Small electronics laboratories and pilot lines need a benchtop automatic wire bonder. They join chips to substrates with gold or aluminium wire, by both ball and wedge bonds, in lots too small for a production machine and too large for hand bonding. An operator loads one part, teaches the pads once and lets the machine find and bond them. The work is heated, and the bench is clean, so no grease may reach it. House vacuum is available; compressed air is not. Screen and hand controls may stand beside the machine.

| Need | Target or limit |
|---|---|
| Yearly volume | 60 machines |
| Works cost | at most €25,000 each; tooling at most €10,000 in all |
| Bench space, without plugged-in leads | 700 wide × 850 deep × 680 mm high |
| Mass with screen and controls | at most 90 kg |
| Work | 12 mm square to 60 × 45 mm, bonded anywhere on it |
| Tool lift above the heated surface | at least 85 mm |
| Wire | 18 to 75 µm, laid in any direction |
| Bond force | 15 to 200 cN |
| Work temperature | up to 180 °C, within 2 °C |
| Bond placement | within 10 µm |
| Cycle | at most 4 s a wire |
| Bonding tool | 1.588 mm diameter × 19 mm |
| Wire spool | bore 48.8, flange 58.5, length 27.9 mm |
| Mains | 100 to 240 V, one 10 A socket for the machine |
| Vacuum | −0.7 bar, 6 mm hose |
| Powered gaps that close against covers | never under 25 mm where a finger reaches |
| Emergency stop | cuts motion, heat and spark; nothing may drop |

**Design reasoning**

**What the bond asks for**

The tool presses with at most 2 N, so strength hardly matters. Placement, a light touch and clean wire handling do. The heaviest accident is the head coming down on a hand or a tall package.

**Moving the work, not the head**

The work rides on an X-Y table inside the base. The head only rises and turns.

| Question | Chosen | Alternative | Why it loses |
|---|---|---|---|
| What moves in X and Y | table | head on a gantry | camera, spark and 17 head wires would flex in three directions, not one |
| Table drive | ironless linear motors | ball screws with 42 mm square motors | each stage has 16 mm between its plates |
| Bridge | tunnel over the table | bridge behind it | the work plate sweeps 84 mm into the bridge; depth would grow from 757 to 841 of 850 mm |
| Camera | looks down the hollow turning shaft, 12 mm before the tool | beside the head | 95 mm ring radius plus half a camera is 110 mm, beyond the 90 mm travel |
| Turn stop | ring with lost motion | fixed peg | nose and post would leave ±170° |

X and Y travel 90 mm each. Tool and camera share a field of 90 × 78 mm. The work plate covers the base's 196 mm opening at every table position, with 6 mm to spare at the rear, so rails and grease stay below it. The tunnel is 442 mm wide for a 412 mm sweep.

**A frame light enough for a bench**

A 15 mm base plate carries two 20 mm uprights, a 15 mm deck and a ribbed column. In steel the pocketed base plate alone would weigh 42 kg (5.3 million mm³). In aluminium tooling plate it weighs about 14 kg. The covers carry no axis.

**A head meant not to push hard**

Z has a ball screw of 4 mm lead, a servo motor and a spring brake. The motor gives 113 N (2π × 0.08 N m × 0.9 / 4 mm), and 226 N at peak. A bolted nut could therefore press with 226 N plus the slide's estimated 76 N. Here the slide only rests on the nut. If the tool meets something, the nut leaves the slide, and after the first impact no more than the slide's weight presses. Two headed guides allow 2 mm of lift, within which a sensor must stop the drive. It trips after about 0.4 mm, which leaves 32 ms at 50 mm/s (1.6 / 50); the stop is still to be tried.

**Turning more than once round**

Two angular contact bearings carry a shaft of 50 mm, bored 36 mm for the camera. A 120:20 tooth belt drives it. The stop ring rides along until its nose meets a post; the head then runs on in the ring's slots to ±200°. With a limited turn, a coiled flat cable serves instead of a slip ring.

**Two newtons, and fifteen hundredths of one**

The transducer hangs in a rocker on two spring leaves, 0.2 mm thick and free over 3 mm. Bearings would add friction to the smallest forces. At the full 1.5° the leaves see about 170 MPa (193 GPa × 0.1 × 0.026 / 3). The leaves lie 9.5 mm above the tool's tip, so 0.1 mm of overtravel moves the tip only 0.017 mm forward (0.1 × 9.5 / 57.5), and the table follows it.

A flat coil 45 mm above the leaves gives the force. 200 cN at 57.5 mm needs 0.115 N m; the drive is rated at 0.13.

The titanium horn runs at 63.3 kHz. Horn, piezo rings and back mass are 78 mm long, close to one wavelength (5,070 m/s / 63.3 kHz = 80 mm). Final tuning belongs to the test bench.

**Handling fine wire**

The glass feed tube bends wire to a 20 mm radius, which strains 75 µm wire by 0.19 % (0.0375 / 20). A leaf dancer holds out a loop and has the spool motor pay out, so the tool never pulls on the spool. A clamp on its own 2 mm slide feeds and tears the wire. For ball bonds an electrode swings in, its foot 0.3 mm below a 0.5 mm tail.

**Keeping 180 °C in the plate**

Two 100 W cartridges heat a nickel-plated aluminium plate. Its post, 36 mm across and 35 mm high, is machinable ceramic and leaks about 6 W (1.5 W/m K × 1,018 mm² / 35 mm × 140 K); its two steel screws add about 4 W. An aluminium post would leak 680 W. The 0.4 kg plate warms in about 5 minutes (0.4 × 900 × 160 / 200 s), losses aside. Vacuum under an 8 mm recess holds small parts with 3.5 N (50 mm² × 0.07 N/mm²); two spring clips hold larger ones.

**Sixty a year, almost no tooling**

The tooling limit rules out moulds and casting dies. Most pieces are cut from stock and sheet; two coils are wound and three circuit boards assembled.

| Pieces | Material | Process and what it asks |
|---|---|---|
| Base, uprights, deck, column, table | aluminium tooling plate | milling; rounded pockets, dowel holes reamed in one set-up |
| Slide, shelf, housings, brackets | aluminium 6061-T6 | milling, turning; inside corners to suit cutters |
| Rocker, clamp levers | aluminium 7075-T6 | milling |
| Covers, chassis | aluminium 5052-H32 | laser, bending; welded end plates on lid, hood and base cover |
| Work plate | stainless 430 | laser, grinding; magnetic, so the stage holds to it |
| Shaft, spacers | stainless 304 | turning, grinding |
| Leaves, dancer, clips | stainless spring steel 301 | cut flat, clips bent |
| Horn, back mass | titanium grade 5 | turning, erosion |
| Electrode holder, dancer shoe | PEEK | milling, turning |
| Stage post | machinable ceramic | turning |
| Feed tube | borosilicate glass | bending, fire-polished ends |

Guides, motors, scales, ball screw, bearings, belt, flat-cable unit, camera, heaters, power supplies, computer, controls and monitor are bought.

**Order of assembly**

1. Feet and uprights go on the base plate, then the Y and X stages. The first rail of each pair, the read heads and the scales lie against dowels.
2. The column, complete with its Z drive, goes on the deck, and the deck on the uprights.
3. Side panels, electronics and front panel follow, then the slide with its shelf.
4. The head's units are screwed to the turning plate from below. The rotary unit then goes under the shelf on two dowels.
5. Spark unit, camera, lamps, rear panel and lid follow.
6. The base cover slides in from the front, and a plate closes the tunnel's rear; riser, work plate and stage follow, then console and monitor.

**Check against the brief**

| Target | Verdict |
|---|---|
| Bench space | met without the guard: 620 × 757 × about 590 mm, with the camera lead at the top of Z; the guard's height is to be checked |
| Mass | met by estimate: 78 kg before the guard; to be weighed with it |
| Work size | reach met with vacuum alone: 66 × 50 mm against the pins lies inside the shared field, and 10 mm square covers the recess; clips hide what lies under them; whether 3.5 N keeps work still under ultrasound is to be tested |
| Tool lift | met: 99 mm |
| Wire, any direction | turn met at ±200°; finest wire, and ball and wedge bonds in gold and aluminium, to be tested |
| Bond force | 226 cN by rating (0.13 / 0.0575); both ends to be tested |
| Temperature, placement, cycle | to be tested |
| Tool and spool | met: 1.6 mm bore, 48.7 mm hub |
| Mains | met: at full output the two supplies draw about 8 A at 100 V (720 W / 0.9); the monitor has its own cord |
| Vacuum | met: 6 mm hose, 3.5 N hold |
| No grease on the bench | open: the work plate covers the table's rails, and a 0.25 mm gap seals the turn bearings, but the clamp's guide and screw hang bare over the work; they need a shield or dry lubricant before release |
| Finger gaps | **missed** at the hood window, under the slide and at the tunnel's walls and upper front edge |
| Emergency stop | by circuit it cuts all nine drives, heater, ultrasound and spark, and closes the Z brake; to be tested |
| Cost | not costed; served by stock materials, bought guides and motors, and no moulds; machine and tooling must be priced against €25,000 and €10,000 before release |

Above +43 mm of Z the slide comes within 25 mm of the hood window's edge. From +40 mm it rises with at most 37 N and 10 mm/s, which softens the pinch but does not remove it. At the bottom of Z the slide stops 4.5 mm above the sill of its front opening, and at the ends of X the work plate stops 15 mm from the tunnel's walls. At the rear end of Y the stage's top stops 16 mm from the tunnel's upper front edge. The bond site is open too, for access. Before release, a guard must therefore enclose the head, hood window and tunnel mouth but not the stop button. The tunnel's rear, through which a hand would reach the work plate's 15 mm gaps, is shut by a 2 mm plate with an 8 mm hole for the vacuum hose. When opened, the guard must cut the four axis drives and the spark by a circuit of its own, which closes the Z brake but leaves the heater on while a part is loaded. The guard's shape round the lamps and camera, its door and its circuit still have to be worked out; the model has none of them.

The head hides the camera's view from about +60° to +200°, and beyond −160°. Patterns are therefore found at 0° before bonding starts, and those bonds rely on the table returning to the places found. This comes with the short camera offset, and whether such bonds keep within 10 µm stays open. The table's return must be measured with the stage hot; if it strays too far, the head's outline or the camera's place must change.

design.py (build123d, millimetres) builds the pieces and their assembly, and ends with product, the parts list, where each made piece names the folder of its shop programs. Its other words: bodies: what moves as one, the first standing still; joins: how the copies of a body hold; joints: a tree, each at 0 in the pose drawn; stops: copies that meet at the end of a range; couples: gears, screws, belts and cables; followers: pushed along until they touch; springs: their two ends; cables: drawn only; order: each copy with the way it comes from, and how far; show: about six seconds of the product at work; beside: lies by the product; pushed: stays until it is moved on; yearly: how many are made in a year; spec: the ratings, loads, sizes and flows of such a product; turn: leaves its place by turning; drives: what moves each axis; tools: tool points with their payload; unit: two parts of one bought reducer or screw; harnesses: wires and cables with their ends, holds and runs, cut to length; tolerances: datums, sizes and fits that matter, by piece. Part 1 of 10:

FILE: design.py
"""Benchtop automatic ball and wedge wire bonder, with its joystick console and touch monitor."""

import math

from build123d import *


RIGHT, LEFT, BACK, FRONT, UP, DOWN = (1, 0, 0), (-1, 0, 0), (0, 1, 0), (0, -1, 0), (0, 0, 1), (0, 0, -1)
SIDES = (-1, 1)
CUT = Mode.SUBTRACT

# ---------------------------------------------------------------- sizes

# Base and bridge; y = 0 is the bridge's front face
WIDTH, BASE_FRONT, BRIDGE_DEPTH = 620, -410, 340
SKIRT_Z, BASE_TOP, NOSE_R = 15, 85, 30
SEAM_Z, BRIDGE_TOP, CORNER_R, SEAM_GAP = 415, 500, 32, 0.6
TUNNEL_W, TUNNEL_H = 442, 101
SHEET, PANEL, CHEEK_T, BEND_R, FLANGE = 2, 3, 4, 2, 25
PANEL_SCREW_X, PANEL_SCREW_Z = 300, (16, 87, 116, 315)
STRAP_SPAN, STRAP_HOLE_Z = 348, 10.5
FASCIA_X, FASCIA_W, FASCIA_H, FASCIA_T, FASCIA_Z = -37.5, 320, 240, 10, 262
OPENING_W, OPENING_Z = 287, 290  # behind the fascia
SLIDE_GAP_W, SLIDE_GAP_Z = 158, 302
CABLE_SLOT_X, CABLE_SLOT_Z, CABLE_SLIT_H, GROMMET_T = (-175, -151), (361.5, 421), 11, 4
HOOD_H, HOOD_DEPTH, HOOD_WINDOW = 84, 200, (170, 58)
STOP_AT, DIMMER_AT, HV_SOCKET_AT = (231, 336), (231, 260), (174, 338)  # x, z
SOCKET_PLATE_X, SOCKET_PLATE_Z = (132, 184), (319, 352)
STAGE_SOCKET_AT, SERVICE_SOCKET_AT = (102, 135), (59, 134)  # y, z on the tunnel's right wall
HOSE_HOLE_AT, HOSE_HOLE = (-160, 130), 8  # x, z on the plate behind the tunnel
FAN_AT, INLET_AT, COUPLER_X, COUPLER_Z = (238, 350), (-240, 250), (200, 232, 264), 245
FAN_HOLES, SERVICE_HOLES = [(s * 35.75, k * 35.75) for s in SIDES for k in SIDES], [(0, -12.5), (0, 12.5)]

# Frame
PLATE_TOP, PLATE_T, PLATE_Y = 31, 15, (-390, 336)
FOOT_XY = [(s * 275, y) for s in SIDES for y in (-270, 245)]
UPRIGHT_X, UPRIGHT_Y, UPRIGHT_T, UPRIGHT_L, UPRIGHT_PITCH, UPRIGHT_SILL = 250, 170, 20, 300, 135, 32
DECK_Z, DECK_T = BASE_TOP + TUNNEL_H + SHEET, 15
DECK_TOP = DECK_Z + DECK_T
PILLAR_POSTS = [(s * 296, y) for s in SIDES for y in (50, 290)]
REAR_POSTS = [(s * 70, 326) for s in SIDES]
COVER_POSTS = REAR_POSTS + [(s * x, y) for s in SIDES for x, y in ((130, -275), (195, -155), (195, -65), (130, 55))]  # close round the saddle's sweep
CHEEK_GAP = 1  # between base plate and cover, filled by a shim at each screw
PLATE_W = WIDTH - 2 * (CHEEK_T + CHEEK_GAP)
DOWEL_SPANS = (140, 200)  # below and above, so that an upright fits only one way up
DOWEL_SLOT = 2  # an upright's rear dowels have this much room lengthwise

# Table
AXIS_Y = -110  # the tool's axis, and the middle of the table's travel
TRAVEL, TABLE_X, TABLE_Y = 90, 9, -70
RAIL_W, RAIL_H, RAIL_PITCH, GUIDE_H, BLOCK_L, BLOCK_W, BLOCK_HOLES = 15, 10, 40, 16, 42, 32, (20, 25)
TABLE_RAIL_L, TABLE_RAIL_GAP, TABLE_BLOCK_GAP = 270, 170, 120
MOVING_L, SADDLE_W, SADDLE_T, TABLE_W, TABLE_T = 200, 330, 10, 210, 8
TRACK_L, TRACK_HOLES, COIL_L, ENCODER_OFFSET = 192, [(x, -39) for x in (-72, 0, 72)], 96, 45
READ_HEAD, READ_HEAD_HOLES, SCALE_BAR = (35, 13.5, 10), 26, (120, 12, 4)
BUFFER_L, BUFFER_H, STOP_T, STOP_H, SENSOR_L, SENSOR_HOLES = 8, 20, 12, 24, 40, (23.5, 31.5)
RISER_W, RISER_T = 100, 5
WORK_W, WORK_Y, WORK_T = 322, (-181, 149), 3
SADDLE_TOP = PLATE_TOP + GUIDE_H + SADDLE_T
TABLE_TOP = SADDLE_TOP + GUIDE_H + TABLE_T
WORK_TOP = TABLE_TOP + RISER_T + WORK_T

# Heated stage; z from the work plate
STAGE_W, STAGE_D, STAGE_Z, STAGE_H, STAGE_WALL, SHIELD_T = 130, 126, 23, 82, 8, 4
STAGE_FOOT_D, PAD_T, STAGE_FOOT_H, INSULATOR_T = 122, 1.5, 14, 3
HEATER_W, HEATER_D, HEATER_T, HEATER_CORE_W = 108, 100, 16, 88
CARTRIDGE_Y, CARTRIDGE_Z, CARTRIDGE_D, CARTRIDGE_L, THERMOCOUPLE_Y = (-28, 28), 7, 6.5, 60, 8
VACUUM_X, VACUUM_Y, VACUUM_Z, FITTING_SEAT = -26, -8, 40, 4
PORT_X, PORT_RECESS, PASSAGE_D, PASSAGE_Z = -6, 8, 3.3, 9  # a carrier of 10 square covers the port's recess, and so does work of 25.4 square at the pins
HEADER_HOLES = {6.5: (0, 0), 3.5: (6, -6)}  # for the leads of TO-5 and TO-18 headers
WORK_CLIP_X, WORK_CLIP_Y, WORK_CLIP_SWING, SUBSTRATE_T = 34, (20, -16), 25, 0.6  # screw holes for large and for small work
WORK_CLIP_W, WORK_CLIP_T, WORK_CLIP_BEND, WORK_CLIP_SLOT, WORK_CLIP_HEEL, WORK_CLIP_KNEE, WORK_CLIP_REACH = 7, 0.4, 2, 16, 4, (10, 2.2), 24
STAGE_MAGNET_D, STAGE_MAGNET_T, STAGE_MAGNET_GAP, STAGE_MAGNET_CIRCLE = 15, 5, 1, 56
PIPE_D, PIPE_WALL, PIPE_BEND, PIPE_PATH = 3, 0.5, 8, [(0, 0, STAGE_H - HEATER_T - FITTING_SEAT - VACUUM_Z), (0, 0, 0), (-28, 0, 0)]
STAGE_PINS, STAGE_GLAND_AT = [(-11, 14), (15, 14)], (37, 44)
HANDLE_REACH, HANDLE_L, HANDLE_Z, HANDLE_LEG, HANDLE_PAD_T = 36, 96, 78, 24, 3

# Z axis; y from the column's face, z from the deck
COLUMN_Y, COLUMN_W, COLUMN_T, COLUMN_H = 61, 170, 20, 362
RIB_X, RIB_T = 72.5, 12
Z_DOWN, Z_UP = 31.5, 68.5  # the lowest place leaves 1 of overtravel on the bare heater plate
Z_RAIL_L, Z_RAIL_GAP, Z_BLOCK_GAP, Z_RAIL_Z = 210, 90, 60, 210
CARRIAGE_H, CARRIAGE_T, CARRIAGE_LEG, LEG_X, LEG_W = 106, 12, 9, 72, 9
CARRIAGE_Z = Z_RAIL_Z - (Z_UP - Z_DOWN) / 2
END_W, END_D, END_H = 156, 31, 27
FINGER_GAP, Z_CAP_H, Z_CAP_D, Z_LEAD_Z = 11, 47, 54, 240  # the widest gap in the guards round the carriage; the home sensor's lead leaves by a notch
SCREW_Y, SCREW_LEAD, NUT_Z, ARM_W, ARM_T, ARM_EYE_T, ARM_EYE_Y = 52, 4, 233, 40, 23, 15, (-22, 19)
NUT_D, NUT_FLANGE_D, NUT_FLANGE_W, NUT_FLANGE_T, NUT_CIRCLE, NUT_GUIDE_D, NUT_GUIDE_HEAD = 22, 42, 28, 5, 32, 6, (9, 3)
LIFT_OFF, LIFT_SENSOR_AT, LIFT_SENSOR_L, LIFT_SENSOR_GAP, LIFT_CABLE_D = 2, (-14.5, -8), 22, 0.4, 2.6  # the slide can rise so far off the ball nut
Z_MOTOR_Z, Z_MOTOR_L, THRUST_Z, TAIL_Z, MOTOR_HOLES = 103, 84, 150, 322, 31
GLIDE_Z, GLIDE_L = 180, 130  # strips on the cheeks' edges, where the slide's cables run by
TAIL_H, TAIL_BEARING_Z, THRUST_H, THRUST_SEAT, CAP_W, CAP_D, CAP_T, CAP_BORE = 12, 5.5, 14, 22, 27, 36, 4, 18
THRUST_SHOULDER, CAP_HOLES = 4, (18, 26)
RING_NIP = 0.5  # bearing rings stand so far proud, so that their cap clamps them at any width within tolerance
SLIDE_W, SLIDE_T, SLIDE_Z = 154, 12, (338, 490)
SLIDE_Y = COLUMN_Y - GUIDE_H - CARRIAGE_T - CARRIAGE_LEG - SLIDE_T

# Rotary unit; x and y from the tool's axis, z from the shelf's underside
SHELF_Z, SHELF_T, SHELF_W, SHELF_FRONT, SHELF_BACK, SHELF_R = 385, 10, 176, -78, 97, 50
SHELF_ROOT = SLIDE_Y - AXIS_Y
GUSSET_X, GUSSET_T, GUSSET_H, GUSSET_TOE = 60, 10, 88, -58
HOUSING_H, HOUSING_WALL, HOUSING_FLOOR = 47, 5, 6
SHAFT_D, SHAFT_COLLAR, SHAFT_BORE, SHAFT_Z = 50, 52.5, 36, (-85, -7)
TURN_BEARING_D, TURN_BEARING_W, TURN_BEARING_Z = 65, 7, (-44, -25.5)  # 71810, back to back on spacers that are ground together
BEARINGS_TOP = TURN_BEARING_Z[1] + TURN_BEARING_W
BOSS_TOP = BEARINGS_TOP - RING_NIP
BELT_PITCH, BELT_W, BELT_Z, BIG_TEETH, SMALL_TEETH, TURN_MOTOR_Y = 2, 6, -13, 120, 20, 66.4
TOOTH_DEPTH, TOOTH_ROOT_R, TOOTH_TIP_R, TOOTH_FLANK = 0.8, 0.6, 0.2, 15  # grooves for a 2GT belt
BIG_D, SMALL_D = (round(n * BELT_PITCH / math.pi - 0.5, 1) for n in (BIG_TEETH, SMALL_TEETH))
RING_D, RING_Z, RING_WALL = 190, (-101, -72), 6
HANGER_X, HANGER_W, HANGER_Y = 64, 32, (5, 40)
TURN_SENSOR_X, TURN_RANGE, PINION_SCREW_Z = 66, 200, 15.5
BOSS_D, PULLEY_HUB_D, PULLEY_TOP, RIM_Z = 82, SHAFT_D + 4.5, -3, (BELT_Z - 1, BELT_Z + BELT_W + 1)
STOP_RING_D, STOP_RING_T, STOP_NOSE_W, STOP_NOSE_REACH, STOP_SLOT_CIRCLE = 80, 2, 8, 55, 65  # hard stop of the turn
STOP_POST_Y, STOP_POST_D, STOP_SLEEVE_D, STOP_SLEEVE_L, STOP_WEB_W = -51, 6, 10, 16, 16
SHOULDER_D, SHOULDER_L, SHOULDER_THREAD_L, STOP_SLOT_W = 4, 2.5, 4.5, 4.3
STOP_NOSE_ANGLE = math.degrees(math.asin((STOP_NOSE_W + STOP_SLEEVE_D) / 2 / -STOP_POST_Y))
LOST_TURN = TURN_RANGE - 180 + STOP_NOSE_ANGLE  # the head runs on so far after the ring's nose has met its post
CABLE_BOX_X, CABLE_BOX_Y, CABLE_BOX_TOP = (-102, -64), (-45, 0), -50.5
CASSETTE_D, CASSETTE_HUB, CASSETTE_H, CASSETTE_OUT = 100, 76, 10, (-78, -20)
SOCKET_BLOCK, SOCKET_BLOCKS = (18, 13), [(s * 38, -19) for s in SIDES]  # on the cassette's hub, for the plugs of the head's units
HEAD_CABLE_D, HEAD_CABLE_HOLE, BUSH_HOLE, EXIT_X, EXIT_Z, EXIT_H = 7.5, 9, 11, (36, 66), -25, 9  # cable slots in the housing's back, too low for a finger
CAMERA_OFFSET, LENS_SEAT, LENS_H, CAMERA_W, CAMERA_H = 12, 28, 41, 29, 35
CAMERA_PLUG_X, CAMERA_PLUG_L = -4, 26
CLIP_X, CLIP_Y, CLIP_BORE_Y, CLIP_BORE_Z, LAMP_CABLE_D, USB_D = (-19, 18), -64, 3.5, 5, 4.5, 3.5

# Lamps, each in the upright plane through a front corner of the shelf
SHELF_CORNER = Vector(SHELF_W / 2 - SHELF_R, SHELF_FRONT + SHELF_R)
LAMP_AZIMUTH = math.degrees(math.atan2(SHELF_CORNER.Y, SHELF_CORNER.X))
STUD_REACH, BALL_D, NECK_D, JAW_SEAT_D, JAW_T, ARM_L, ARM_DROOP = 16, 10, 4, 7, 4, 38, 24
JAW_GAP = math.sqrt(BALL_D**2 - JAW_SEAT_D**2)
LAMP_TILT, LAMP_L, LAMP_D, LAMP_STUD_AT, LAMP_FLAT, LAMP_FLAT_W, BOOT_L = 40, 96, 23, 68, 8, 9, 36
GROOVE_D, GROOVE_W, FIN_PITCH, FIN_ROWS = 14, 1.5, 4.8, [(29, 7), (73.5, 2)]  # first groove and count
LED_D, LED_DEPTH, LAMP_BORE, BOOT_THREAD_L = 18, 14, 7, 8

# Bond head; x and y from the tool's axis, z from the horn's axis
HORN_Z, TOOL_D, TOOL_L, TOOL_BORE = 218, 1.588, 19, 1.6
TOOL_TIP_D, TOOL_HOLE, TOOL_LEAD_IN, WIRE_D = 0.4, 0.1, 0.3, 0.075
NOSE_W, NOSE_H, NOSE_Y, SLIT_W, SLIT_END, TOOL_SCREW_Y = 4.4, 5, (-5, 3.5), 0.4, 2.5, -2.8
NOSE_D, CONE_Y = 5.6, (4, 25)
TURN_PLATE_D, TURN_PLATE_Z, TURN_PLATE_T, DRUM_D, DRUM_H = 166, 70, 6, 60, 12
HORN_D, BARREL_D, BARREL_BORE, BARREL_Y, NODE_Y, STACK_Y = 10, 16, 14, (44, 60), 58, 61
KEY_D, KEY_Y = 2, 47  # a pin in the rocker and a notch in the barrel set the tool's reach and plumb
PIEZO_D, PIEZO_BORE, PIEZO_T, FOIL_T, FOIL_TAB, PIEZO_COUNT, BACK_MASS_L = 13, 5, 1.5, 0.2, 3, 4, 5
STACK_END = STACK_Y + PIEZO_COUNT * (PIEZO_T + FOIL_T)
PIVOT_Y, LEAF_X, LEAF_Z, LEAF_W, LEAF_T, LEAF_GRIP, LEAF_HOLE_GAP, LEAF_CLAMP_T = 57.5, 17, -7, 9, 0.2, 7.5, 7, 1.5
BRACKET_W, BRACKET_GAP, BRACKET_ROOF, BRACKET_CHEEK, ROCKER_TILT, ROCKER_SLIT = 44, 24, 52, 19, 1.5, (3, 4)
ROCKER_L, ROCKER_BELLY, ROCKER_TOP, SLEEVE_AT, SLEEVE_D = 12, -10, 24, (4.25, 21), 3.2
GUARD_W, GUARD_T, GUARD_BEND, GUARD_TOP, GUARD_KNEE, GUARD_HEEL = 23, 2, 2, 34, 22, (25.5, -9)
FORCE_Z, FORCE_COIL, FRAME_W, FRAME_T, FRAME_TOP, MAGNET_GAP, MAGNET_T, YOKE_T = 38, (28, 26), 34, 3, 66, 18, 4, 6
BRACKET_ENDS, ROCKER_STOP_Z, PROBE_Z, PROBE_L = (-27, 26), 64, 57, 20
UNIT_FOOT_T, BRACKET_EAR_W, BRACKET_EAR_Y = 5, 11, (-12.5, 19.5)  # each unit of the head is screwed to the turning plate from below
PROBE_GAP, TARGET_W, TARGET_T = 0.3, 8, 0.5
CLAMP_FACE, CLAMP_PIN_AT, CLAMP_COIL_AT, CLAMP_SPRING_X, JAW_Z, JEWEL_T = 6, (-11, -2.5), (-32.5, 19.5), -18, 9, 0.5
CLAMP_PIN_D, LEVER_X, FINGER_X, FINGER_Y, FINGER_H = 2, (-24, 6), (1, 4.5), -5, 3
SPOOL_PLATE_X, SPOOL_Y, SPOOL_Z, SPOOL_SEAT, SPOOL_FOOT_HOLES = 23, 22, 35, 12, 33
SPOOL_L, SPOOL_BORE, SPOOL_BARREL, SPOOL_FLANGE = 27.9, 48.8, 50.3, 58.5  # two-inch double-flange spool, AL-2
SPOOL_MOTOR_HOLES, LEAD_TIE_AT, HUB_BORE, HUB_BORE_L, HUB_RECESS = [(-4.5, 0), (4.5, 0)], (-2, 16), 3, 7, 16
CLAMP_SPRING_D, CLAMP_SPRING_WIRE, CLAMP_SPRING_L, POT_SEAT, POT_BORE, POT_DEPTH, POT_L = 3, 0.3, 5, 20, 17.4, 8, 11
CLAMP_COIL_D, CLAMP_COIL_BORE, CLAMP_COIL_L, CLAMP_MAGNET_D = 16.1, 13.3, 7, 12
CLAMP_PLATE_T, CLAMP_FOOT_X, CLAMP_FOOT_Y, CLAMP_LEFT, LEVER_H, EAR_W, FUNNEL_PLATE_T = 6, (-56, -14), 26, -45, 8, 6, 1
CLAMP_HEEL, CLAMP_FOOT_HOLES = (-24, 38), [(-51, 16), (-30, 33)]
TAIL_RANGE, CARRIER_T, CARRIER_TOP, CARRIER_EDGE, CARRIER_STEP_Z = (-0.5, 1.5), 7, 35, -17.5, 30
TAIL_GUIDE_X, TAIL_GUIDE_Z, TAIL_GUIDE_H, TAIL_RAIL, TAIL_SLIDER, SLIDER_HOLES = -20.5, 50, 8, (27, 7, 4.8), (22.5, 17), (8, 12)  # miniature guide, size 7
STEPPER_AT, STEPPER_D, STEPPER_L, STEPPER_PILOT, STEPPER_HOLES = (-37, 21), 15, 16.5, 6, [(-5, 0), (5, 0)]
TAIL_NUT_D, TAIL_NUT_Z, TAIL_NUT_L = 6, 39, 6
TONGUE_Y, TONGUE_TOP = CLAMP_FACE + CLAMP_PLATE_T + TAIL_GUIDE_H, TAIL_GUIDE_Z + 8
WIRE_BEND, WIRE_Z = 20, 65  # the least radius on the wire's way, at which 75 um of gold stays elastic, and the height of its loop
FEED_D, FEED_WALL, FEED_END, FEED_LUG_Z, FEED_SKEW, FEED_LAND, FEED_MOUTH_Y = 2.5, 0.5, 34, 43, 30, 4, -32  # the tube sets out askew, round the camera's line of sight
SHOE_Y, SHOE_D, SHOE_BORE, SHOE_W, SHOE_GROOVE, SHOE_FLAT, SHOE_HORN = -48, 45, 37, 3.2, 1.2, 22, 4
DANCER_L, DANCER_W, DANCER_T, DANCER_ROOT, DANCER_TAB = 40, 6, 0.1, 10, 4.5
SLACK_PROBE_X, SLACK_GAP, DANCER_BLOCK_D, DANCER_BLOCK_H = 8, 1, 14, 11
HOOK_D, HOOK_BEND, HOOK_PATH = 1.5, 3, [(0, 0, TURN_PLATE_T), (0, 0, -22), (11, 0, -22)]
DRAG_Z, DRAG_W, DRAG_PAD_T, DRAG_SPRING_T, DRAG_GLASS_T = 25, 6, 3, 0.05, 1
DRAG_Y, DRAG_KNEES, DRAG_BEND = -4, (35, 30), 1
LEAD_X, LEAD_Y, CLIP_POST_AT, CLIP_POST_L, LEAD_CLIP_H, HOOK_X = -59, -8, (-52, -2), 20, 15, -74

# Spark unit; from the hanger's back, at the middle of the box's height
SPARK_Y, SPARK_Z, SPARK_PLATE_T, SPARK_BOX_X, SPARK_BOX_D, SPARK_BOX_H = -94, 247.5, 6, (-12, 49), 25, 25
SPARK_GRIP, SPARK_LEAD_AT, SPARK_EARTH_AT, BUSH_L = [(-13, 40), (-11, 49)], (30, -26), (31, -14), 6
ELECTRODE_SWING, ELECTRODE_TILT, ELECTRODE_D, SOLENOID_HOLES = 92, 14, 1, [(-6.5, 0), (6.5, 0)]  # it parks level in its guard, outside the head's sweep
WIRE_TAIL, SPARK_GAP, ELECTRODE_FOOT, ELECTRODE_BEND = 0.5, 0.3, 6.5, 2  # the foot lies along the swing under the tail, so that the gap doesn't depend on the angle
TOOL_TIP_Z = HORN_Z + NOSE_H / 2 - TOOL_L
ELECTRODE_X, SHEATH_X, SHEATH_D, WAND_DROP, HOLDER_X, HOLDER_W, HOLDER_T = (6, 119), (15.5, 111.5), 3, 8.5, (-4.5, 25), 12, 7  # from the solenoid's axis and face
ELECTRODE_PATH = [(ELECTRODE_X[0], 0, 0), (ELECTRODE_X[1], 0, 0), (ELECTRODE_X[1], ELECTRODE_FOOT, 0)]
WAND_SLIDE, TERMINAL_X, TERMINAL_Y, TERMINAL_D, LEAD_SEAL_Y = 1.5, 9.5, (-3.5, 2.5), 4, (3.5, 9.5)
STOP_LEG_X, STOP_LEG_Z, WAND_STOP_R, WAND_STOP_L = (-15, -10), (-28, -6), 19, 12
WAND_GUARD_X, WAND_GUARD_Y, WAND_GUARD_WALL, WAND_SLOT_Z = (35, 124), (-9.5, 4), 1.5, (-3.2, 2.8)  # from the parked wand
SOLENOID_BRACKET_W, SOLENOID_BRACKET_L, SOLENOID_BRACKET_T, SOLENOID_FLAT = 19, 26, 1.5, 1.2

# Electronics
CHASSIS_Y, CHASSIS_W, CHASSIS_H, DIN_L, DIN_Z, DIN_H, DIN_GAP, END_CLAMP_W = 200, 380, 265, 350, (72, 233), 7.5, 5, 5
SUPPLY_GAP = 15  # between the two supplies, which run at about half load in the fan's stream
DUCT_W, DUCT_D, DUCT_Z, DUCT_WALL, FINGER_PITCH, FINGER_W = 25, 100, 159, 1.5, 10, 6
WINDOW_X, WINDOW_H = (-108, -26), 20  # cables pass the duct's floor and the chassis here
BOARD_PLATE_X, BOARD_Y, BOARD_Z, BOARD, BOARD_HOLES, STANDOFF_L = -202, 108, (75, 185), (160, 100, 1.6), (150, 90), 10
ULTRASONIC_SOCKETS = {"J1": (69, -29), "J2": (52, -43)}  # supply, link
HEAD_SOCKETS = {"J1": (69, 29), "J2": (52, 43), "J3": (69, 14), "J4": (48, -42), "J5": (69, -4)}  # supply, link, bus, head, spark
PC_AT, PC_SIZE, HV_SUPPLY_AT, HV_SUPPLY_SIZE = (-143, 115), (66, 150, 130), (170, 110), (80, 130, 60)
LAMP_DRIVER_AT = (130, 205)
LACING_W, LACING_H, LACING_Z, LACING_X = 50, 130, (75, 120), 16
ANCHOR_HOLE, ANCHOR_T = 10, 3.5
# name: what it is, rail, count, width, height, depth, grams
RAIL_UNITS = {
    "Breaker": ("two-pole circuit breaker 230 V 10 A", 0, 1, 36, 85, 70, 200),
    "Drive supply": ("rail power supply 100-240 V to 48 V 480 W", 0, 1, 63, 125, 113, 1000),
    "Control supply": ("rail power supply 100-240 V to 24 V 240 W", 0, 1, 40, 125, 113, 600),
    "Safety relay": ("two-channel safety relay 24 V with monitored start", 0, 1, 45, 99, 90, 220),
    "Contactor": ("four-pole mini contactor 12 A with mirror contact, coil 24 V", 0, 1, 45, 58, 57, 220),
    "Heater relay": ("solid state relay module 60 V DC 10 A", 0, 1, 18, 90, 85, 120),
    "Terminal block": ("fused distribution block 24 V, two ways 4 A and five ways 2 A", 0, 1, 50, 70, 50, 115),
    "Axis drive": ("servo and stepper controller 48 V 3 A, 6 A peak, with a brake output fed from its 48 V, for a rail bus", 1, 4, 30, 100, 80, 250),
    "Fuse block": ("fused distribution block 48 V, one way 5 A and four ways 3.15 A", 1, 1, 45, 70, 50, 100),
    "Motion controller": ("four-axis motion controller 24 V 8 W", 1, 1, 100, 100, 70, 350),
    "Heater controller": ("temperature controller 24 V, type K input, set and read over a rail bus", 1, 1, 22.5, 100, 90, 120),
    "Switched block": ("fused distribution block 24 V, three ways 2 A", 1, 1, 17.5, 70, 50, 45),
}
LEDGE_D, LEDGE_H = 14, 12
OUTER, INNER, FAR = (1, 3.5), (1, 10.5), (-1, 7)  # a row of terminals: on the duct's side or not, and how far behind the unit's front
# name: pitch, and for each group of terminals its row, x and count
TERMINALS = {
    "Breaker": (18, {"line": (FAR, 0, 2), "load": (OUTER, 0, 2)}),
    "Drive supply": (5, {"earth": (OUTER, -26, 1), "mains": (OUTER, -18.5, 2), "onward": (OUTER, 0, 3), "out": (OUTER, 22, 2)}),
    "Control supply": (5, {"mains": (OUTER, -10, 3), "out": (OUTER, 12, 2)}),
    "Safety relay": (5, {"supply": (OUTER, -12.5, 2), "coil": (OUTER, 7.5, 4), "ready": (INNER, -11, 4), "stop": (INNER, 11, 4)}),
    "Contactor": (9, {"power": (OUTER, -9, 2), "control": (OUTER, 9, 2), "coil": (INNER, 0, 4), "power out": (FAR, -9, 2), "control out": (FAR, 9, 2)}),
    "Heater relay": (5, {"power": (OUTER, 0, 2), "control": (INNER, 0, 2), "out": (FAR, 0, 2)}),
    "Terminal block": (5, {name: (tier, x, 2) for tier, names in ((OUTER, "in safety contactor fan"), (INNER, "computer lamps heater motion"))
                           for name, x in zip(names.split(), range(-18, 19, 12))}),
    "Axis drive": (3.5, {"power": (OUTER, 10, 2), "motor": (OUTER, -5, 5), "encoder": (INNER, 0, 8), "brake": (FAR, 0, 2)}),  # motor: four phases and earth
    "Fuse block": (5, {name: (tier, x, 2) for tier, names in ((OUTER, "y x in"), (INNER, "z turn heater")) for name, x in zip(names.split(), (-14, 0, 14))}),
    "Motion controller": (3.5, {**{f"{axis} home": (INNER, x, 3) for axis, x in zip(("y", "x", "z", "turn"), range(-40, 9, 16))}, "link": (INNER, 26, 4), "lamps": (INNER, 42, 2),
                                "ready": (OUTER, -40, 4), "bus": (OUTER, -24, 3), "lift": (OUTER, -8, 3), "dimmer": (OUTER, 8, 3), "service": (OUTER, 26, 3), "supply": (OUTER, 42, 2)}),
    "Heater controller": (3.5, {"control": (OUTER, -5, 2), "supply": (OUTER, 5, 2), "probe": (INNER, 0, 2)}),
    "Switched block": (3.5, {"in": (OUTER, -4, 2), "spark": (OUTER, 4, 2), "head": (INNER, -4, 2), "ultrasonic": (INNER, 4, 2)}),
}
STUD_D, STUD_L, WASHER_T, COVER_WASHER_T = 4, 12, 0.8, 0.6

# Console and monitor
CONSOLE_AT, CONSOLE_YAW, CONSOLE_W, CONSOLE_D, CONSOLE_CAP_T, CONSOLE_WALL = (372, -337), -9, 100, 150, 4, 3
CONSOLE_KNEE, CONSOLE_SLOPE, JOYSTICK_Y = (13, 27), 12, 68
CONSOLE_BUTTONS = [(x, 97) for x in (-25.5, -8.5, 8.5, 25.5)] + [(s * 29, 80) for s in SIDES]
CONSOLE_BOARD_Y, CONSOLE_BOARD_Z, CONSOLE_BOARD_SLOT, CONSOLE_GLAND_AT = (70, 130), 9, 2, (-38, 19)
CONSOLE_BOARD = (CONSOLE_W + 2 * CONSOLE_BOARD_SLOT - 0.2, CONSOLE_BOARD_Y[1] - CONSOLE_BOARD_Y[0], BOARD[2])
CONSOLE_SOCKETS = {"J1": (CONSOLE_GLAND_AT[0], -14), "J2": (0, 13), "J3": (-17, 23), "J4": (17, 23)}  # USB, joystick, left and right buttons
CONSOLE_PORTS = [(11, 7.5), (14, 21), (144, 7.5), (144, 48.5)]
CONSOLE_FLOOR, CONSOLE_FOOT_H, CONSOLE_FEET = 1.5, 2.5, [(s * 43, y) for s in SIDES for y in (16, 140)]
FRONT_WEIGHT, REAR_WEIGHT = ((-49, 49), (20, 65), (4.5, 24.5)), ((-30, 49), (132, 147), (13, 43))  # steel bars that keep it put under the joystick
MONITOR_AT, MONITOR_YAW, MONITOR_TILT, MONITOR_W, MONITOR_H, MONITOR_Z = (615.5, -166.5), -27.5, 6, 538, 324, 85.5
MONITOR_PIVOT = (48, 150)  # y, z from the screen's lower edge

# Metric threads: pitch, clearance hole, cap head, its socket, counterbore
METRIC = {1.6: (0.35, 1.8, 3, 1.5, 3.5), 2: (0.4, 2.4, 3.8, 1.5, 4.3), 2.5: (0.45, 2.9, 4.5, 2, 5), 3: (0.5, 3.4, 5.5, 2.5, 6),
          4: (0.7, 4.5, 7, 3, 7.5), 5: (0.8, 5.5, 8.5, 4, 9.5), 6: (1, 6.6, 10, 5, 11), 8: (1.25, 9, 13, 6, 14)}
SCREW_KINDS = {"ISO4762": "Cap screw", "ISO7380": "Button screw", "ISO10642": "Flat screw", "ISO4026": "Set screw", "DIN923": "Shoulder screw"}
CLINCH_NUTS = {3: (4.2, 6.3, 1.5), 4: (5.4, 7.9, 2)}  # hole, body, height
CLINCH_HOLE = CLINCH_NUTS[3][0]
PRESS, SLIP = 0.02, 0.02  # the reamers for a dowel are this much under and over size
DOWEL_POSITION = 0.025  # the zone that holds the axis of each hole for the rotary housing's dowels

# ---------------------------------------------------------------- features


def about(size, middle=0):
    return middle - size / 2, middle + size / 2


def aimed(point, way):
    """A place at the point whose z runs along the way."""
    across = RIGHT if abs(Vector(way).X) < 0.5 else BACK
    return Plane(point, x_dir=across, z_dir=way).location


def spot(place, *point):
    return tuple((place * Pos(*point)).position)


def heading(place, way=UP):
    return tuple(Vector(spot(place, *way)) - place.position)


def corners(length, width, middle=(0, 0)):
    return [(u, v) for u in about(length, middle[0]) for v in about(width, middle[1])]


def circle(d, angles):
    return [(d / 2 * math.cos(math.radians(a)), d / 2 * math.sin(math.radians(a))) for a in angles]


def row(count, pitch):
    return [(k - (count - 1) / 2) * pitch for k in range(count)]


def outline(*points):
    """A sketch through (u, v) or (u, v, corner radius)."""
    with BuildSketch() as sketch:
        Polygon(*[p[:2] for p in points], align=None)
        for u, v, radius in (p for p in points if len(p) == 3):
            fillet(sketch.vertices().sort_by_distance((u, v, 0))[0], radius)
    return sketch.sketch


def oblong(us, vs, radius):
    with BuildSketch() as sketch:
        with Locations((sum(us) / 2, sum(vs) / 2)):
            RectangleRounded(abs(us[1] - us[0]), abs(vs[1] - vs[0]), radius)
    return sketch.sketch


def angle_section(u, v, leg_u, leg_v, t):
    """A sheet bent square, with its outer corner at (u, v) and an inside radius of one thickness."""
    tu, tv = math.copysign(t, leg_u), math.copysign(t, leg_v)
    return outline((u, v, 2 * t), (u + leg_u, v), (u + leg_u, v + tv), (u + tu, v + tv, t), (u + tu, v + leg_v), (u, v + leg_v))


def prism(axis, span, sketch, mode=Mode.ADD):
    """Extrudes a sketch over a span of an axis: the sketch lies in (y, z) for x, (x, z) for y and (x, y) for z."""
    plane = {"x": Plane.YZ.offset(min(span)), "y": Plane.XZ.offset(-max(span)), "z": Plane.XY.offset(min(span))}[axis]
    extrude(plane * sketch, abs(span[1] - span[0]), dir=plane.z_dir, mode=mode)


def turned(*points, mode=Mode.ADD):
    """Revolves a profile of (diameter, z) or (diameter, z, corner radius) about z."""
    revolve(Plane.XZ * outline(*[(p[0] / 2, *p[1:]) for p in points]), Axis.Z, mode=mode)


def block(xs, ys, zs, mode=Mode.ADD):
    with Locations((sum(xs) / 2, sum(ys) / 2, sum(zs) / 2)):
        Box(*(abs(b - a) for a, b in (xs, ys, zs)), mode=mode)


def rod(d, length, *points, way=UP, mode=Mode.ADD):
    with Locations(*[aimed(p, way) for p in points or [(0, 0, 0)]]):
        Cylinder(d / 2, length, align=(Align.CENTER, Align.CENTER, Align.MIN), mode=mode)


def bore(d, depth, *points, way=UP):
    rod(d, depth, *points, way=way, mode=CUT)


def hexagon(flats, span, mode=Mode.ADD):
    with BuildSketch() as sketch:
        RegularPolygon(flats / 2, 6, major_radius=False)
    prism("z", span, sketch.sketch, mode)


def bent_rod(d, radius, *points, wall=None):
    with BuildLine() as path:
        FilletPolyline(*points, radius=radius)
    with BuildSketch(Plane(points[0], z_dir=Vector(points[1]) - Vector(points[0]))) as section:
        Circle(d / 2)
        if wall:
            Circle(d / 2 - wall, mode=CUT)
    sweep(section.sketch, path.wire())


FASTENERS = []


def listed(new):
    """Enters a set of screws or dowels, and gives the names of its copies."""
    first = sum(len(s.places) for s in FASTENERS if s.piece == new.piece) + 1
    FASTENERS.append(new)
    return [f"{new.piece}-{first + k}" for k in range(len(new.places))]


class Screws:
    """Like screws that go in at points of a face, along one way; sunk is the depth of their counterbores."""

    def __init__(self, standard, frame, points, way, sunk=0, body="frame", piece=None):
        self.standard, self.sunk, self.body = standard, sunk, body
        self.kind, size = standard.split()[:2]
        self.d, self.length = map(float, size[1:].split("x"))
        self.piece = piece or f"{SCREW_KINDS[self.kind]} {size}"
        self.places = [frame * aimed(Vector(p) + Vector(way) * sunk, -Vector(way)) for p in points]
        self.copies = listed(self)


class Dowels:
    """Like dowel pins at points of a face, pressed so deep into the piece that lies along the way."""

    def __init__(self, size, frame, points, way, depth, body="frame"):
        self.standard, self.piece, self.depth, self.body = f"ISO2338 {size}", f"Dowel {size}", depth, body
        self.d, self.length = map(float, size.split("x"))
        self.places = [frame * aimed(Vector(p) + Vector(way) * depth, -Vector(way)) for p in points]
        self.copies = listed(self)


def drilled(at, screws, profile):
    """Cuts a hole of that (diameter, z) profile at each screw, in the piece that is placed at `at`."""
    with BuildPart() as tool:
        turned((0, profile[0][1]), *profile, (0, profile[-1][1]))
    with Locations(*[at.inverse() * place for place in screws.places]):
        add(tool.part, mode=CUT)


def clearance_holes(at, *sets, depth=None):
    for s in sets:
        _, hole, _, _, sink = METRIC[s.d]
        if s.kind == "ISO10642":
            mouth = [(2.24 * s.d, 0), (hole, (hole - 2.24 * s.d) / 2)]
        else:
            mouth = [(sink, s.sunk), (sink, 0), (hole, 0)] if s.sunk else [(hole, 0)]
        drilled(at, s, [*mouth, (hole, -(depth or s.length))])


def tapped_holes(at, *sets, through=None):
    """Blind threads run 1.5 pitches past the screw's tip, and the drill 2.5 more; through ones run that far past it."""
    for s in sets:
        pitch = METRIC[s.d][0]
        end = -s.length - (through or 1.5 * pitch)
        core = [] if through else [(s.d - pitch, end), (s.d - pitch, end - 2.5 * pitch)]
        drilled(at, s, [(s.d, s.sunk), (s.d, end), *core])


def clinch_holes(at, *sets):
    for s in sets:
        drilled(at, s, [(CLINCH_NUTS[s.d][0], 0), (CLINCH_NUTS[s.d][0], -s.length)])


def dowel_holes(d, depth, *points, way=UP):
    """Reamed for a press fit; the drill goes 1 deeper."""
    bore(d - PRESS, depth, *points, way=way)
    bore(d - 0.2, depth + 1, *points, way=way)


def press_holes(at, *sets, fit=-PRESS, past=0.5):
    """Reamed so far past the dowel's end; the drill goes 1 deeper."""
    for s in sets:
        drilled(at, s, [(s.d + fit, s.depth), (s.d + fit, -past), (s.d - 0.2, -past), (s.d - 0.2, -past - 1)])


def slip_holes(at, *sets, depth=None):
    for s in sets:
        end = s.depth + depth if depth else s.length + 0.5
        drilled(at, s, [(s.d - 0.2, end + 1), (s.d - 0.2, end), (s.d + SLIP, end), (s.d + SLIP, s.depth)])


def dowel_slots(dowels, points, depth):
    """Lengthens the slip holes at those points along y."""
    with BuildSketch() as slots:
        with Locations(*points):
            SlotCenterToCenter(DOWEL_SLOT, dowels.d + SLIP, rotation=90)
    prism("z", (-depth, 0), slots.sketch, CUT)


def stud_holes(at, copy):
    with Locations(*[at.inverse() * AT_EARTH_STUDS[name] for name, stud in EARTH_STUDS.items() if stud[0] == copy]):
        bore(STUD_D, PANEL, way=DOWN)


# ---------------------------------------------------------------- places and screws

AT_BASE, AT_BRIDGE, AT_DECK = Pos(0, 0, PLATE_TOP), Pos(0, 0, BASE_TOP), Pos(0, 0, DECK_TOP)
AT_LID, AT_HOOD, AT_FASCIA = Pos(0, 0, SEAM_Z), Pos(FASCIA_X, PANEL, BRIDGE_TOP), Pos(0, 0, FASCIA_Z)
AT_REAR, AT_LID_REAR = (at * Pos(0, BRIDGE_DEPTH - PANEL, 0) for at in (AT_BRIDGE, AT_LID))
AT_BASE_BACK = AT_BRIDGE * Pos(0, PLATE_Y[1], 0)
AT_TUNNEL_PLATE = AT_BRIDGE * Pos(0, BRIDGE_DEPTH, 0)
AT_UPRIGHTS = [Pos(s * UPRIGHT_X, UPRIGHT_Y, PLATE_TOP) for s in SIDES]
AT_CHEEKS = [Pos(s * (WIDTH - CHEEK_T) / 2, 0, BASE_TOP) for s in SIDES]
AT_SIDE_PANELS = [Pos(s * WIDTH / 2, BRIDGE_DEPTH / 2, BASE_TOP + SEAM_GAP) * Rot(0, 0, 90 + 90 * s) for s in SIDES]
AT_STRAPS = [Pos(x, y, SEAM_Z) for y in (PANEL, BRIDGE_DEPTH - 2 * PANEL) for x in about(STRAP_SPAN, FASCIA_X)]
AT_STOP, AT_DIMMER = (aimed((x, 0, z), FRONT) for x, z in (STOP_AT, DIMMER_AT))
AT_SOCKET_PLATE = Pos(HV_SOCKET_AT[0], 0, HV_SOCKET_AT[1])
AT_HV_SOCKET = AT_SOCKET_PLATE * aimed((0, -SHEET, 0), FRONT)
AT_STAGE_SOCKET, AT_SERVICE_SOCKET = (aimed((TUNNEL_W / 2, y, z), LEFT) for y, z in (STAGE_SOCKET_AT, SERVICE_SOCKET_AT))
AT_GROMMET = Pos(sum(CABLE_SLOT_X) / 2, 0, sum(CABLE_SLOT_Z) / 2)
GROMMET_BORES = {"camera": (6, -2, USB_D), "left lamp": (-4, -12, LAMP_CABLE_D), "right lamp": (-4, -22, LAMP_CABLE_D)}
AT_FAN, AT_INLET = aimed((FAN_AT[0], BRIDGE_DEPTH - PANEL, FAN_AT[1]), FRONT), aimed((INLET_AT[0], BRIDGE_DEPTH, INLET_AT[1]), BACK)
AT_COUPLERS = [aimed((x, BRIDGE_DEPTH, COUPLER_Z), BACK) for x in COUPLER_X]

UPRIGHT_XY = [(s * UPRIGHT_X, UPRIGHT_Y + y) for s in SIDES for y in row(3, UPRIGHT_PITCH)]
UPRIGHT_SCREWS = Screws("ISO4762 M8x20", AT_BASE, [(*p, -PLATE_T) for p in UPRIGHT_XY], UP, 8.5)
DECK_SCREWS = Screws("ISO4762 M8x20", AT_DECK, [(*p, 0) for p in UPRIGHT_XY], DOWN, 8.5)
BASE_DOWELS = Dowels("6x20", AT_BASE, [(*p, 0) for p in corners(2 * UPRIGHT_X, DOWEL_SPANS[0], (0, UPRIGHT_Y))], UP, 10)
DECK_DOWELS = Dowels("6x20", AT_DECK, [(*p, -DECK_T) for p in corners(2 * UPRIGHT_X, DOWEL_SPANS[1], (0, UPRIGHT_Y))], DOWN, 10)
BASE_SLOT_XY, DECK_SLOT_XY = [[(s * UPRIGHT_X, UPRIGHT_Y + span / 2) for s in SIDES] for span in DOWEL_SPANS]
POST_SCREWS = Screws("ISO4762 M4x20", AT_BASE, [(*p, -PLATE_T) for p in PILLAR_POSTS + COVER_POSTS], UP, 4.5)
CHEEK_SCREWS = [Screws("ISO10642 M4x12", AT_BASE, [(s * WIDTH / 2, y, -PLATE_T / 2) for y in (-310, -20, 270)], (-s, 0, 0)) for s in SIDES]
BASE_BACK_SCREWS = Screws("ISO10642 M4x12", AT_BASE, [(x, PLATE_Y[1] + PANEL, -PLATE_T / 2) for x in row(3, 240)], FRONT)
COVER_SCREWS = Screws("ISO7380 M4x12", AT_BRIDGE, [(*p, WASHER_T) for p in REAR_POSTS], DOWN)  # behind the stage
SIDE_SCREWS = Screws("ISO7380 M4x12", AT_BRIDGE, [(*p, SEAM_GAP + SHEET + WASHER_T) for p in PILLAR_POSTS], DOWN)
LINER_SCREWS = Screws("ISO7380 M4x8", AT_BRIDGE, [(*p, TUNNEL_H - WASHER_T) for p in corners(400, 280, (0, BRIDGE_DEPTH / 2))], UP)
FACES = ((0, BACK), (BRIDGE_DEPTH, FRONT))
FRONT_SCREWS, REAR_SCREWS = (Screws("ISO7380 M3x8", AT_BRIDGE, [(s * PANEL_SCREW_X, y, z) for s in SIDES for z in PANEL_SCREW_Z], way) for y, way in FACES)
STRAP_SCREWS, LID_SCREWS = ([Screws("ISO7380 M3x8", AT_LID, [(x, y, k * STRAP_HOLE_Z) for x in about(STRAP_SPAN, FASCIA_X)], way) for y, way in FACES] for k in SIDES)
FASCIA_SCREWS = Screws("ISO7380 M3x8", AT_FASCIA, [(x, PANEL + COVER_WASHER_T, z) for x, z in corners(FASCIA_W - 17, 100, (FASCIA_X, 85))], FRONT)
HOOD_SCREWS = Screws("ISO7380 M3x8", AT_HOOD, [(*p, -SHEET - COVER_WASHER_T) for p in corners(FASCIA_W - 30, 140, (0, HOOD_DEPTH / 2))], UP)
SOCKET_PLATE_SCREWS = Screws("ISO7380 M3x8", AT_SOCKET_PLATE, [(-22, -SHEET, -3)], BACK)
FAN_SCREWS = Screws("ISO7380 M4x35", AT_FAN, [(*p, -PANEL) for p in FAN_HOLES], UP)
INLET_SCREWS = Screws("ISO7380 M3x8", AT_INLET, [(x, 0, 3) for x in about(40)], DOWN)
COUPLER_SCREWS = Screws("ISO7380 M3x8", AT_COUPLERS[0], [(x - COUPLER_X[0] + s * 9.5, s * 12, 2) for x in COUPLER_X for s in SIDES], DOWN)
TUNNEL_PLATE_SCREWS = Screws("ISO7380 M3x8", AT_TUNNEL_PLATE, [(x, SHEET + COVER_WASHER_T, z) for x, z in corners(TUNNEL_W + 18, 76, (0, 55))], FRONT)


def rail_screws(frame, length, gap, body):
    return Screws("ISO4762 M3x12", frame, [(x, y, RAIL_H) for y in about(gap) for x in row((length + 10) // RAIL_PITCH, RAIL_PITCH)], DOWN, 4.5, body)


def rail_dowels(frame, length, gap, body):
    """The first rail is pushed against these, and the second is set parallel to it."""
    return Dowels("3x8", frame, [(x, -(gap + RAIL_W + 3) / 2, 0) for x in about(length - 60)], DOWN, 5, body)


def block_screws(frame, middles, plate_t, body):
    length = 8 if plate_t < 10 else 10
    points = [(*p, GUIDE_H + plate_t) for middle in middles for p in corners(*BLOCK_HOLES, middle)]
    return Screws(f"ISO4762 M3x{length}", frame, points, DOWN, plate_t - length + 3.5, body)


def sensor_screws(at, body):
    return Screws("ISO4762 M2.5x14", at, [(-x, 0, 8) for x in SENSOR_HOLES], DOWN, body=body)


class TableAxis:
    """One stage of the table. In both frames x runs along the travel and z = 0 is the face that the rails lie on; `leads` is the end at which the cables leave."""

    def __init__(self, fixed, moving, plate_t, on, moves, leads):
        self.fixed, self.moving, self.leads = fixed, moving, leads
        middles = corners(TABLE_BLOCK_GAP, TABLE_RAIL_GAP)
        stop_x = (MOVING_L + TRAVEL) / 2 + BUFFER_L
        self.rails = [fixed * Pos(0, y) for y in about(TABLE_RAIL_GAP)]
        self.blocks = [moving * Pos(*p) for p in middles]
        self.stops = [fixed * Rot(0, 0, 90 - 90 * s) * Pos(stop_x, 0) for s in SIDES]
        self.buffers = [at * aimed((0, 0, BUFFER_H), LEFT) for at in self.stops]
        self.reader, self.scale = fixed * Pos(0, ENCODER_OFFSET), moving * Pos(0, ENCODER_OFFSET, GUIDE_H)
        self.sensor = fixed * Pos(leads * 108, (TABLE_RAIL_GAP - BLOCK_W) / 2 - 5) * Rot(0, 0, 90 + 90 * leads)
        self.rail_screws = rail_screws(fixed, TABLE_RAIL_L, TABLE_RAIL_GAP, on)
        self.rail_dowels = rail_dowels(fixed, TABLE_RAIL_L, TABLE_RAIL_GAP, on)
        # Read head, scale and the first rail's blocks lie against dowels too; each plate's are reamed in one set-up, so that head and scale are parallel within 0.05 degree
        self.reader_dowels = Dowels("3x8", self.reader, [(x, (READ_HEAD[1] + 3) / 2, 0) for x in about(READ_HEAD_HOLES)], DOWN, 5, on)
        self.scale_dowels = Dowels("3x8", self.scale, [(x, (SCALE_BAR[1] + 3) / 2, 0) for x in about(SCALE_BAR[0] - 20)], UP, 5, moves)
        self.block_dowels = Dowels("3x8", moving, [(x, (BLOCK_W + 3 - TABLE_RAIL_GAP) / 2, GUIDE_H) for x in about(TABLE_BLOCK_GAP)], UP, 5, moves)
        self.coil_screws = Screws("ISO4762 M3x16", fixed, [(x, 14, 13) for x in row(3, 36)], DOWN, 3.5, on)
        self.reader_screws = Screws("ISO4762 M2.5x14", self.reader, [(x, 0, READ_HEAD[2]) for x in about(READ_HEAD_HOLES)], DOWN, 2.7, on)
        self.sensor_screws = sensor_screws(self.sensor, on)
        self.stop_screws = Screws("ISO4762 M4x25", fixed, [(*p, STOP_H) for p in corners(2 * stop_x + STOP_T, 19)], DOWN, 7, on)
        self.block_screws = block_screws(moving, middles, plate_t, moves)
        self.track_screws = Screws("ISO4762 M4x12", moving, [(*p, GUIDE_H + plate_t) for p in TRACK_HOLES], DOWN, plate_t - 3.5, moves)
        self.below = [self.rail_screws, self.coil_screws, self.reader_screws, self.sensor_screws, self.stop_screws]
        self.above = [self.block_screws, self.track_screws]


Y_AXIS = TableAxis(Pos(0, AXIS_Y, PLATE_TOP) * Rot(0, 0, 90), Pos(0, TABLE_Y, PLATE_TOP) * Rot(0, 0, 90), SADDLE_T, "frame", "saddle", 1)

X_AXIS = TableAxis(Pos(0, TABLE_Y, SADDLE_TOP), Pos(TABLE_X, TABLE_Y, SADDLE_TOP), TABLE_T, "saddle", "table", -1)
AT_SADDLE, AT_TABLE, AT_STAGE = X_AXIS.fixed, Pos(TABLE_X, TABLE_Y, TABLE_TOP), Pos(TABLE_X, TABLE_Y, WORK_TOP)
WORK_SCREWS = Screws("ISO10642 M4x14", AT_STAGE, [(*p, 0) for p in corners(76, 52)], DOWN, body="table")

AT_STAGE_NECK, AT_STAGE_BODY = AT_STAGE * Pos(0, 0, STAGE_FOOT_H + INSULATOR_T), AT_STAGE * Pos(0, 0, STAGE_Z)
AT_STAGE_POST, AT_HEATER = AT_STAGE_BODY * Pos(0, 0, STAGE_WALL), AT_STAGE * Pos(0, 0, STAGE_H - HEATER_T)
AT_SHIELD, AT_CUTOUT = AT_STAGE_BODY * Pos(0, -STAGE_D / 2, 0), AT_HEATER * Pos(0, 40, 0)
AT_HANDLES = [AT_STAGE * Rot(0, 0, 90 - 90 * s) * Pos(STAGE_W / 2 + HANDLE_PAD_T, 0, HANDLE_Z) for s in SIDES]
AT_STAGE_TERMINAL = AT_STAGE_POST * Pos(STAGE_GLAND_AT[0], -12, 0)
AT_NIPPLE = AT_STAGE * aimed((-STAGE_W / 2, VACUUM_Y, VACUUM_Z), LEFT)
AT_STAGE_GLAND = AT_STAGE * aimed((STAGE_GLAND_AT[0], STAGE_D / 2, STAGE_GLAND_AT[1]), BACK)
STAGE_MAGNETS = circle(STAGE_MAGNET_CIRCLE, (90, 210, 330))
AT_WORK_CLIPS = [AT_HEATER * Pos(s * WORK_CLIP_X, WORK_CLIP_Y[0], HEATER_T) * Rot(0, 0, -90 - s * WORK_CLIP_SWING) for s in SIDES]
STAGE_FOOT_SCREWS = Screws("ISO4762 M4x25", AT_STAGE, [(*p, PAD_T) for p in circle(64, (30, 150, 270))], UP, 4.5, "table")
HEATER_SCREWS = Screws("ISO4762 M4x45 12.9", AT_STAGE_BODY, [(0, y, 0) for y in about(20)], UP, 4.5, "table")  # steel grows with heat nearly as the ceramic post does
SHIELD_SCREWS = Screws("ISO10642 M2.5x10", AT_SHIELD, [(x, 0, z) for x, z in corners(82, 26, (0, 31)) + [(0, 18)]], BACK, body="table")
HANDLE_SCREWS = [Screws("ISO7380 M4x12", at, [(PANEL, y, 7 - HANDLE_LEG) for y in about(60)], LEFT, body="table") for at in AT_HANDLES]
CARTRIDGE_SCREWS = Screws("ISO4026 M3x5", AT_HEATER, [(0, y, CARTRIDGE_Z - CARTRIDGE_D / 2 - 5) for y in CARTRIDGE_Y], UP, body="table")
THERMOCOUPLE_SCREW = Screws("ISO4026 M3x5", AT_HEATER, [(30, THERMOCOUPLE_Y, 0)], UP, CARTRIDGE_Z - 6.5, "table")
PASSAGE_PLUG = Screws("ISO4026 M4x5", AT_HEATER, [(-HEATER_CORE_W / 2, VACUUM_Y, PASSAGE_Z)], RIGHT, body="table")  # set in PTFE sealant
TERMINAL_SCREWS = Screws("ISO4762 M3x20", AT_STAGE_TERMINAL, [(x, 0, 17) for x in about(16)], DOWN, 3, "table")
STAGE_EARTH, BASE_EARTH = (Screws("ISO4762 M4x8", at, [(*p, WASHER_T) for p in points], DOWN, body=body, piece="Earth screw")
                           for at, points, body in ((AT_STAGE_POST, [(-8, -44)], "table"), (AT_BASE, [(-278, 318), (-200, 326)], "frame")))
CUTOUT_SCREWS = Screws("ISO7380 M3x8", AT_CUTOUT, [(x, 0, -1) for x in about(24)], UP, body="table")
WORK_CLIP_SCREWS = Screws("ISO7380 M3x6", AT_HEATER, [(s * WORK_CLIP_X, WORK_CLIP_Y[0], HEATER_T + WORK_CLIP_T) for s in SIDES], DOWN, body="table")

AT_COLUMN = Pos(0, COLUMN_Y, DECK_TOP)
AT_RIBS = [AT_COLUMN * Pos(s * RIB_X, COLUMN_T, 0) for s in SIDES]
Z_FIXED, Z_MOVING = (AT_COLUMN * Plane((0, 0, z), x_dir=UP, z_dir=FRONT).location for z in (Z_RAIL_Z, CARRIAGE_Z))
Z_MIDDLES = corners(Z_BLOCK_GAP, Z_RAIL_GAP)
AT_Z_BLOCKS = [Z_MOVING * Pos(*p) for p in Z_MIDDLES]
AT_Z_COVER, AT_CARRIAGE = AT_COLUMN * Pos(0, -END_D, Z_RAIL_Z), AT_COLUMN * Pos(0, -GUIDE_H, CARRIAGE_Z)
AT_END_BLOCKS = [AT_COLUMN * Pos(0, 0, Z_RAIL_Z) * Rot(0, 90 - 90 * s, 0) * Pos(0, 0, Z_RAIL_L / 2) for s in SIDES]
AT_Z_CHEEKS = [AT_COLUMN * Pos(x, 0, Z_RAIL_Z) for x in about(END_W + SHEET)]
AT_GLIDES = [at * Pos(0, FINGER_GAP - COLUMN_Y, GLIDE_Z - Z_RAIL_Z) * Rot(0, 90 - 90 * s, 0) for at, s in zip(AT_Z_CHEEKS, SIDES)]
AT_Z_SENSOR = Z_FIXED * Pos(92, (Z_RAIL_GAP + BLOCK_W) / 2 + 5)  # Z homes upward, away from the work
AT_Z_MOTOR, AT_THRUST, AT_NUT, AT_TAIL = (AT_COLUMN * Pos(0, SCREW_Y, z) for z in (Z_MOTOR_Z, THRUST_Z, NUT_Z, TAIL_Z))
AT_THRUST_PLATE, AT_BEARING_CAP, AT_SLIDE = AT_THRUST * Pos(0, 0, -CAP_T), AT_TAIL * Pos(0, 0, TAIL_H), Pos(0, SLIDE_Y, SLIDE_Z[0])
AT_LIFT_SENSOR = AT_NUT * Pos(*LIFT_SENSOR_AT, LIFT_SENSOR_GAP - ARM_T)
COLUMN_BACK = COLUMN_T - SCREW_Y  # from the ball screw's axis
COLUMN_SCREWS = Screws("ISO4762 M6x20", AT_COLUMN, [(x, COLUMN_T / 2, -DECK_T) for x in row(3, RIB_X)] + [(s * RIB_X, y, -DECK_T) for s in SIDES for y in (55, 105)], UP, 6.5)
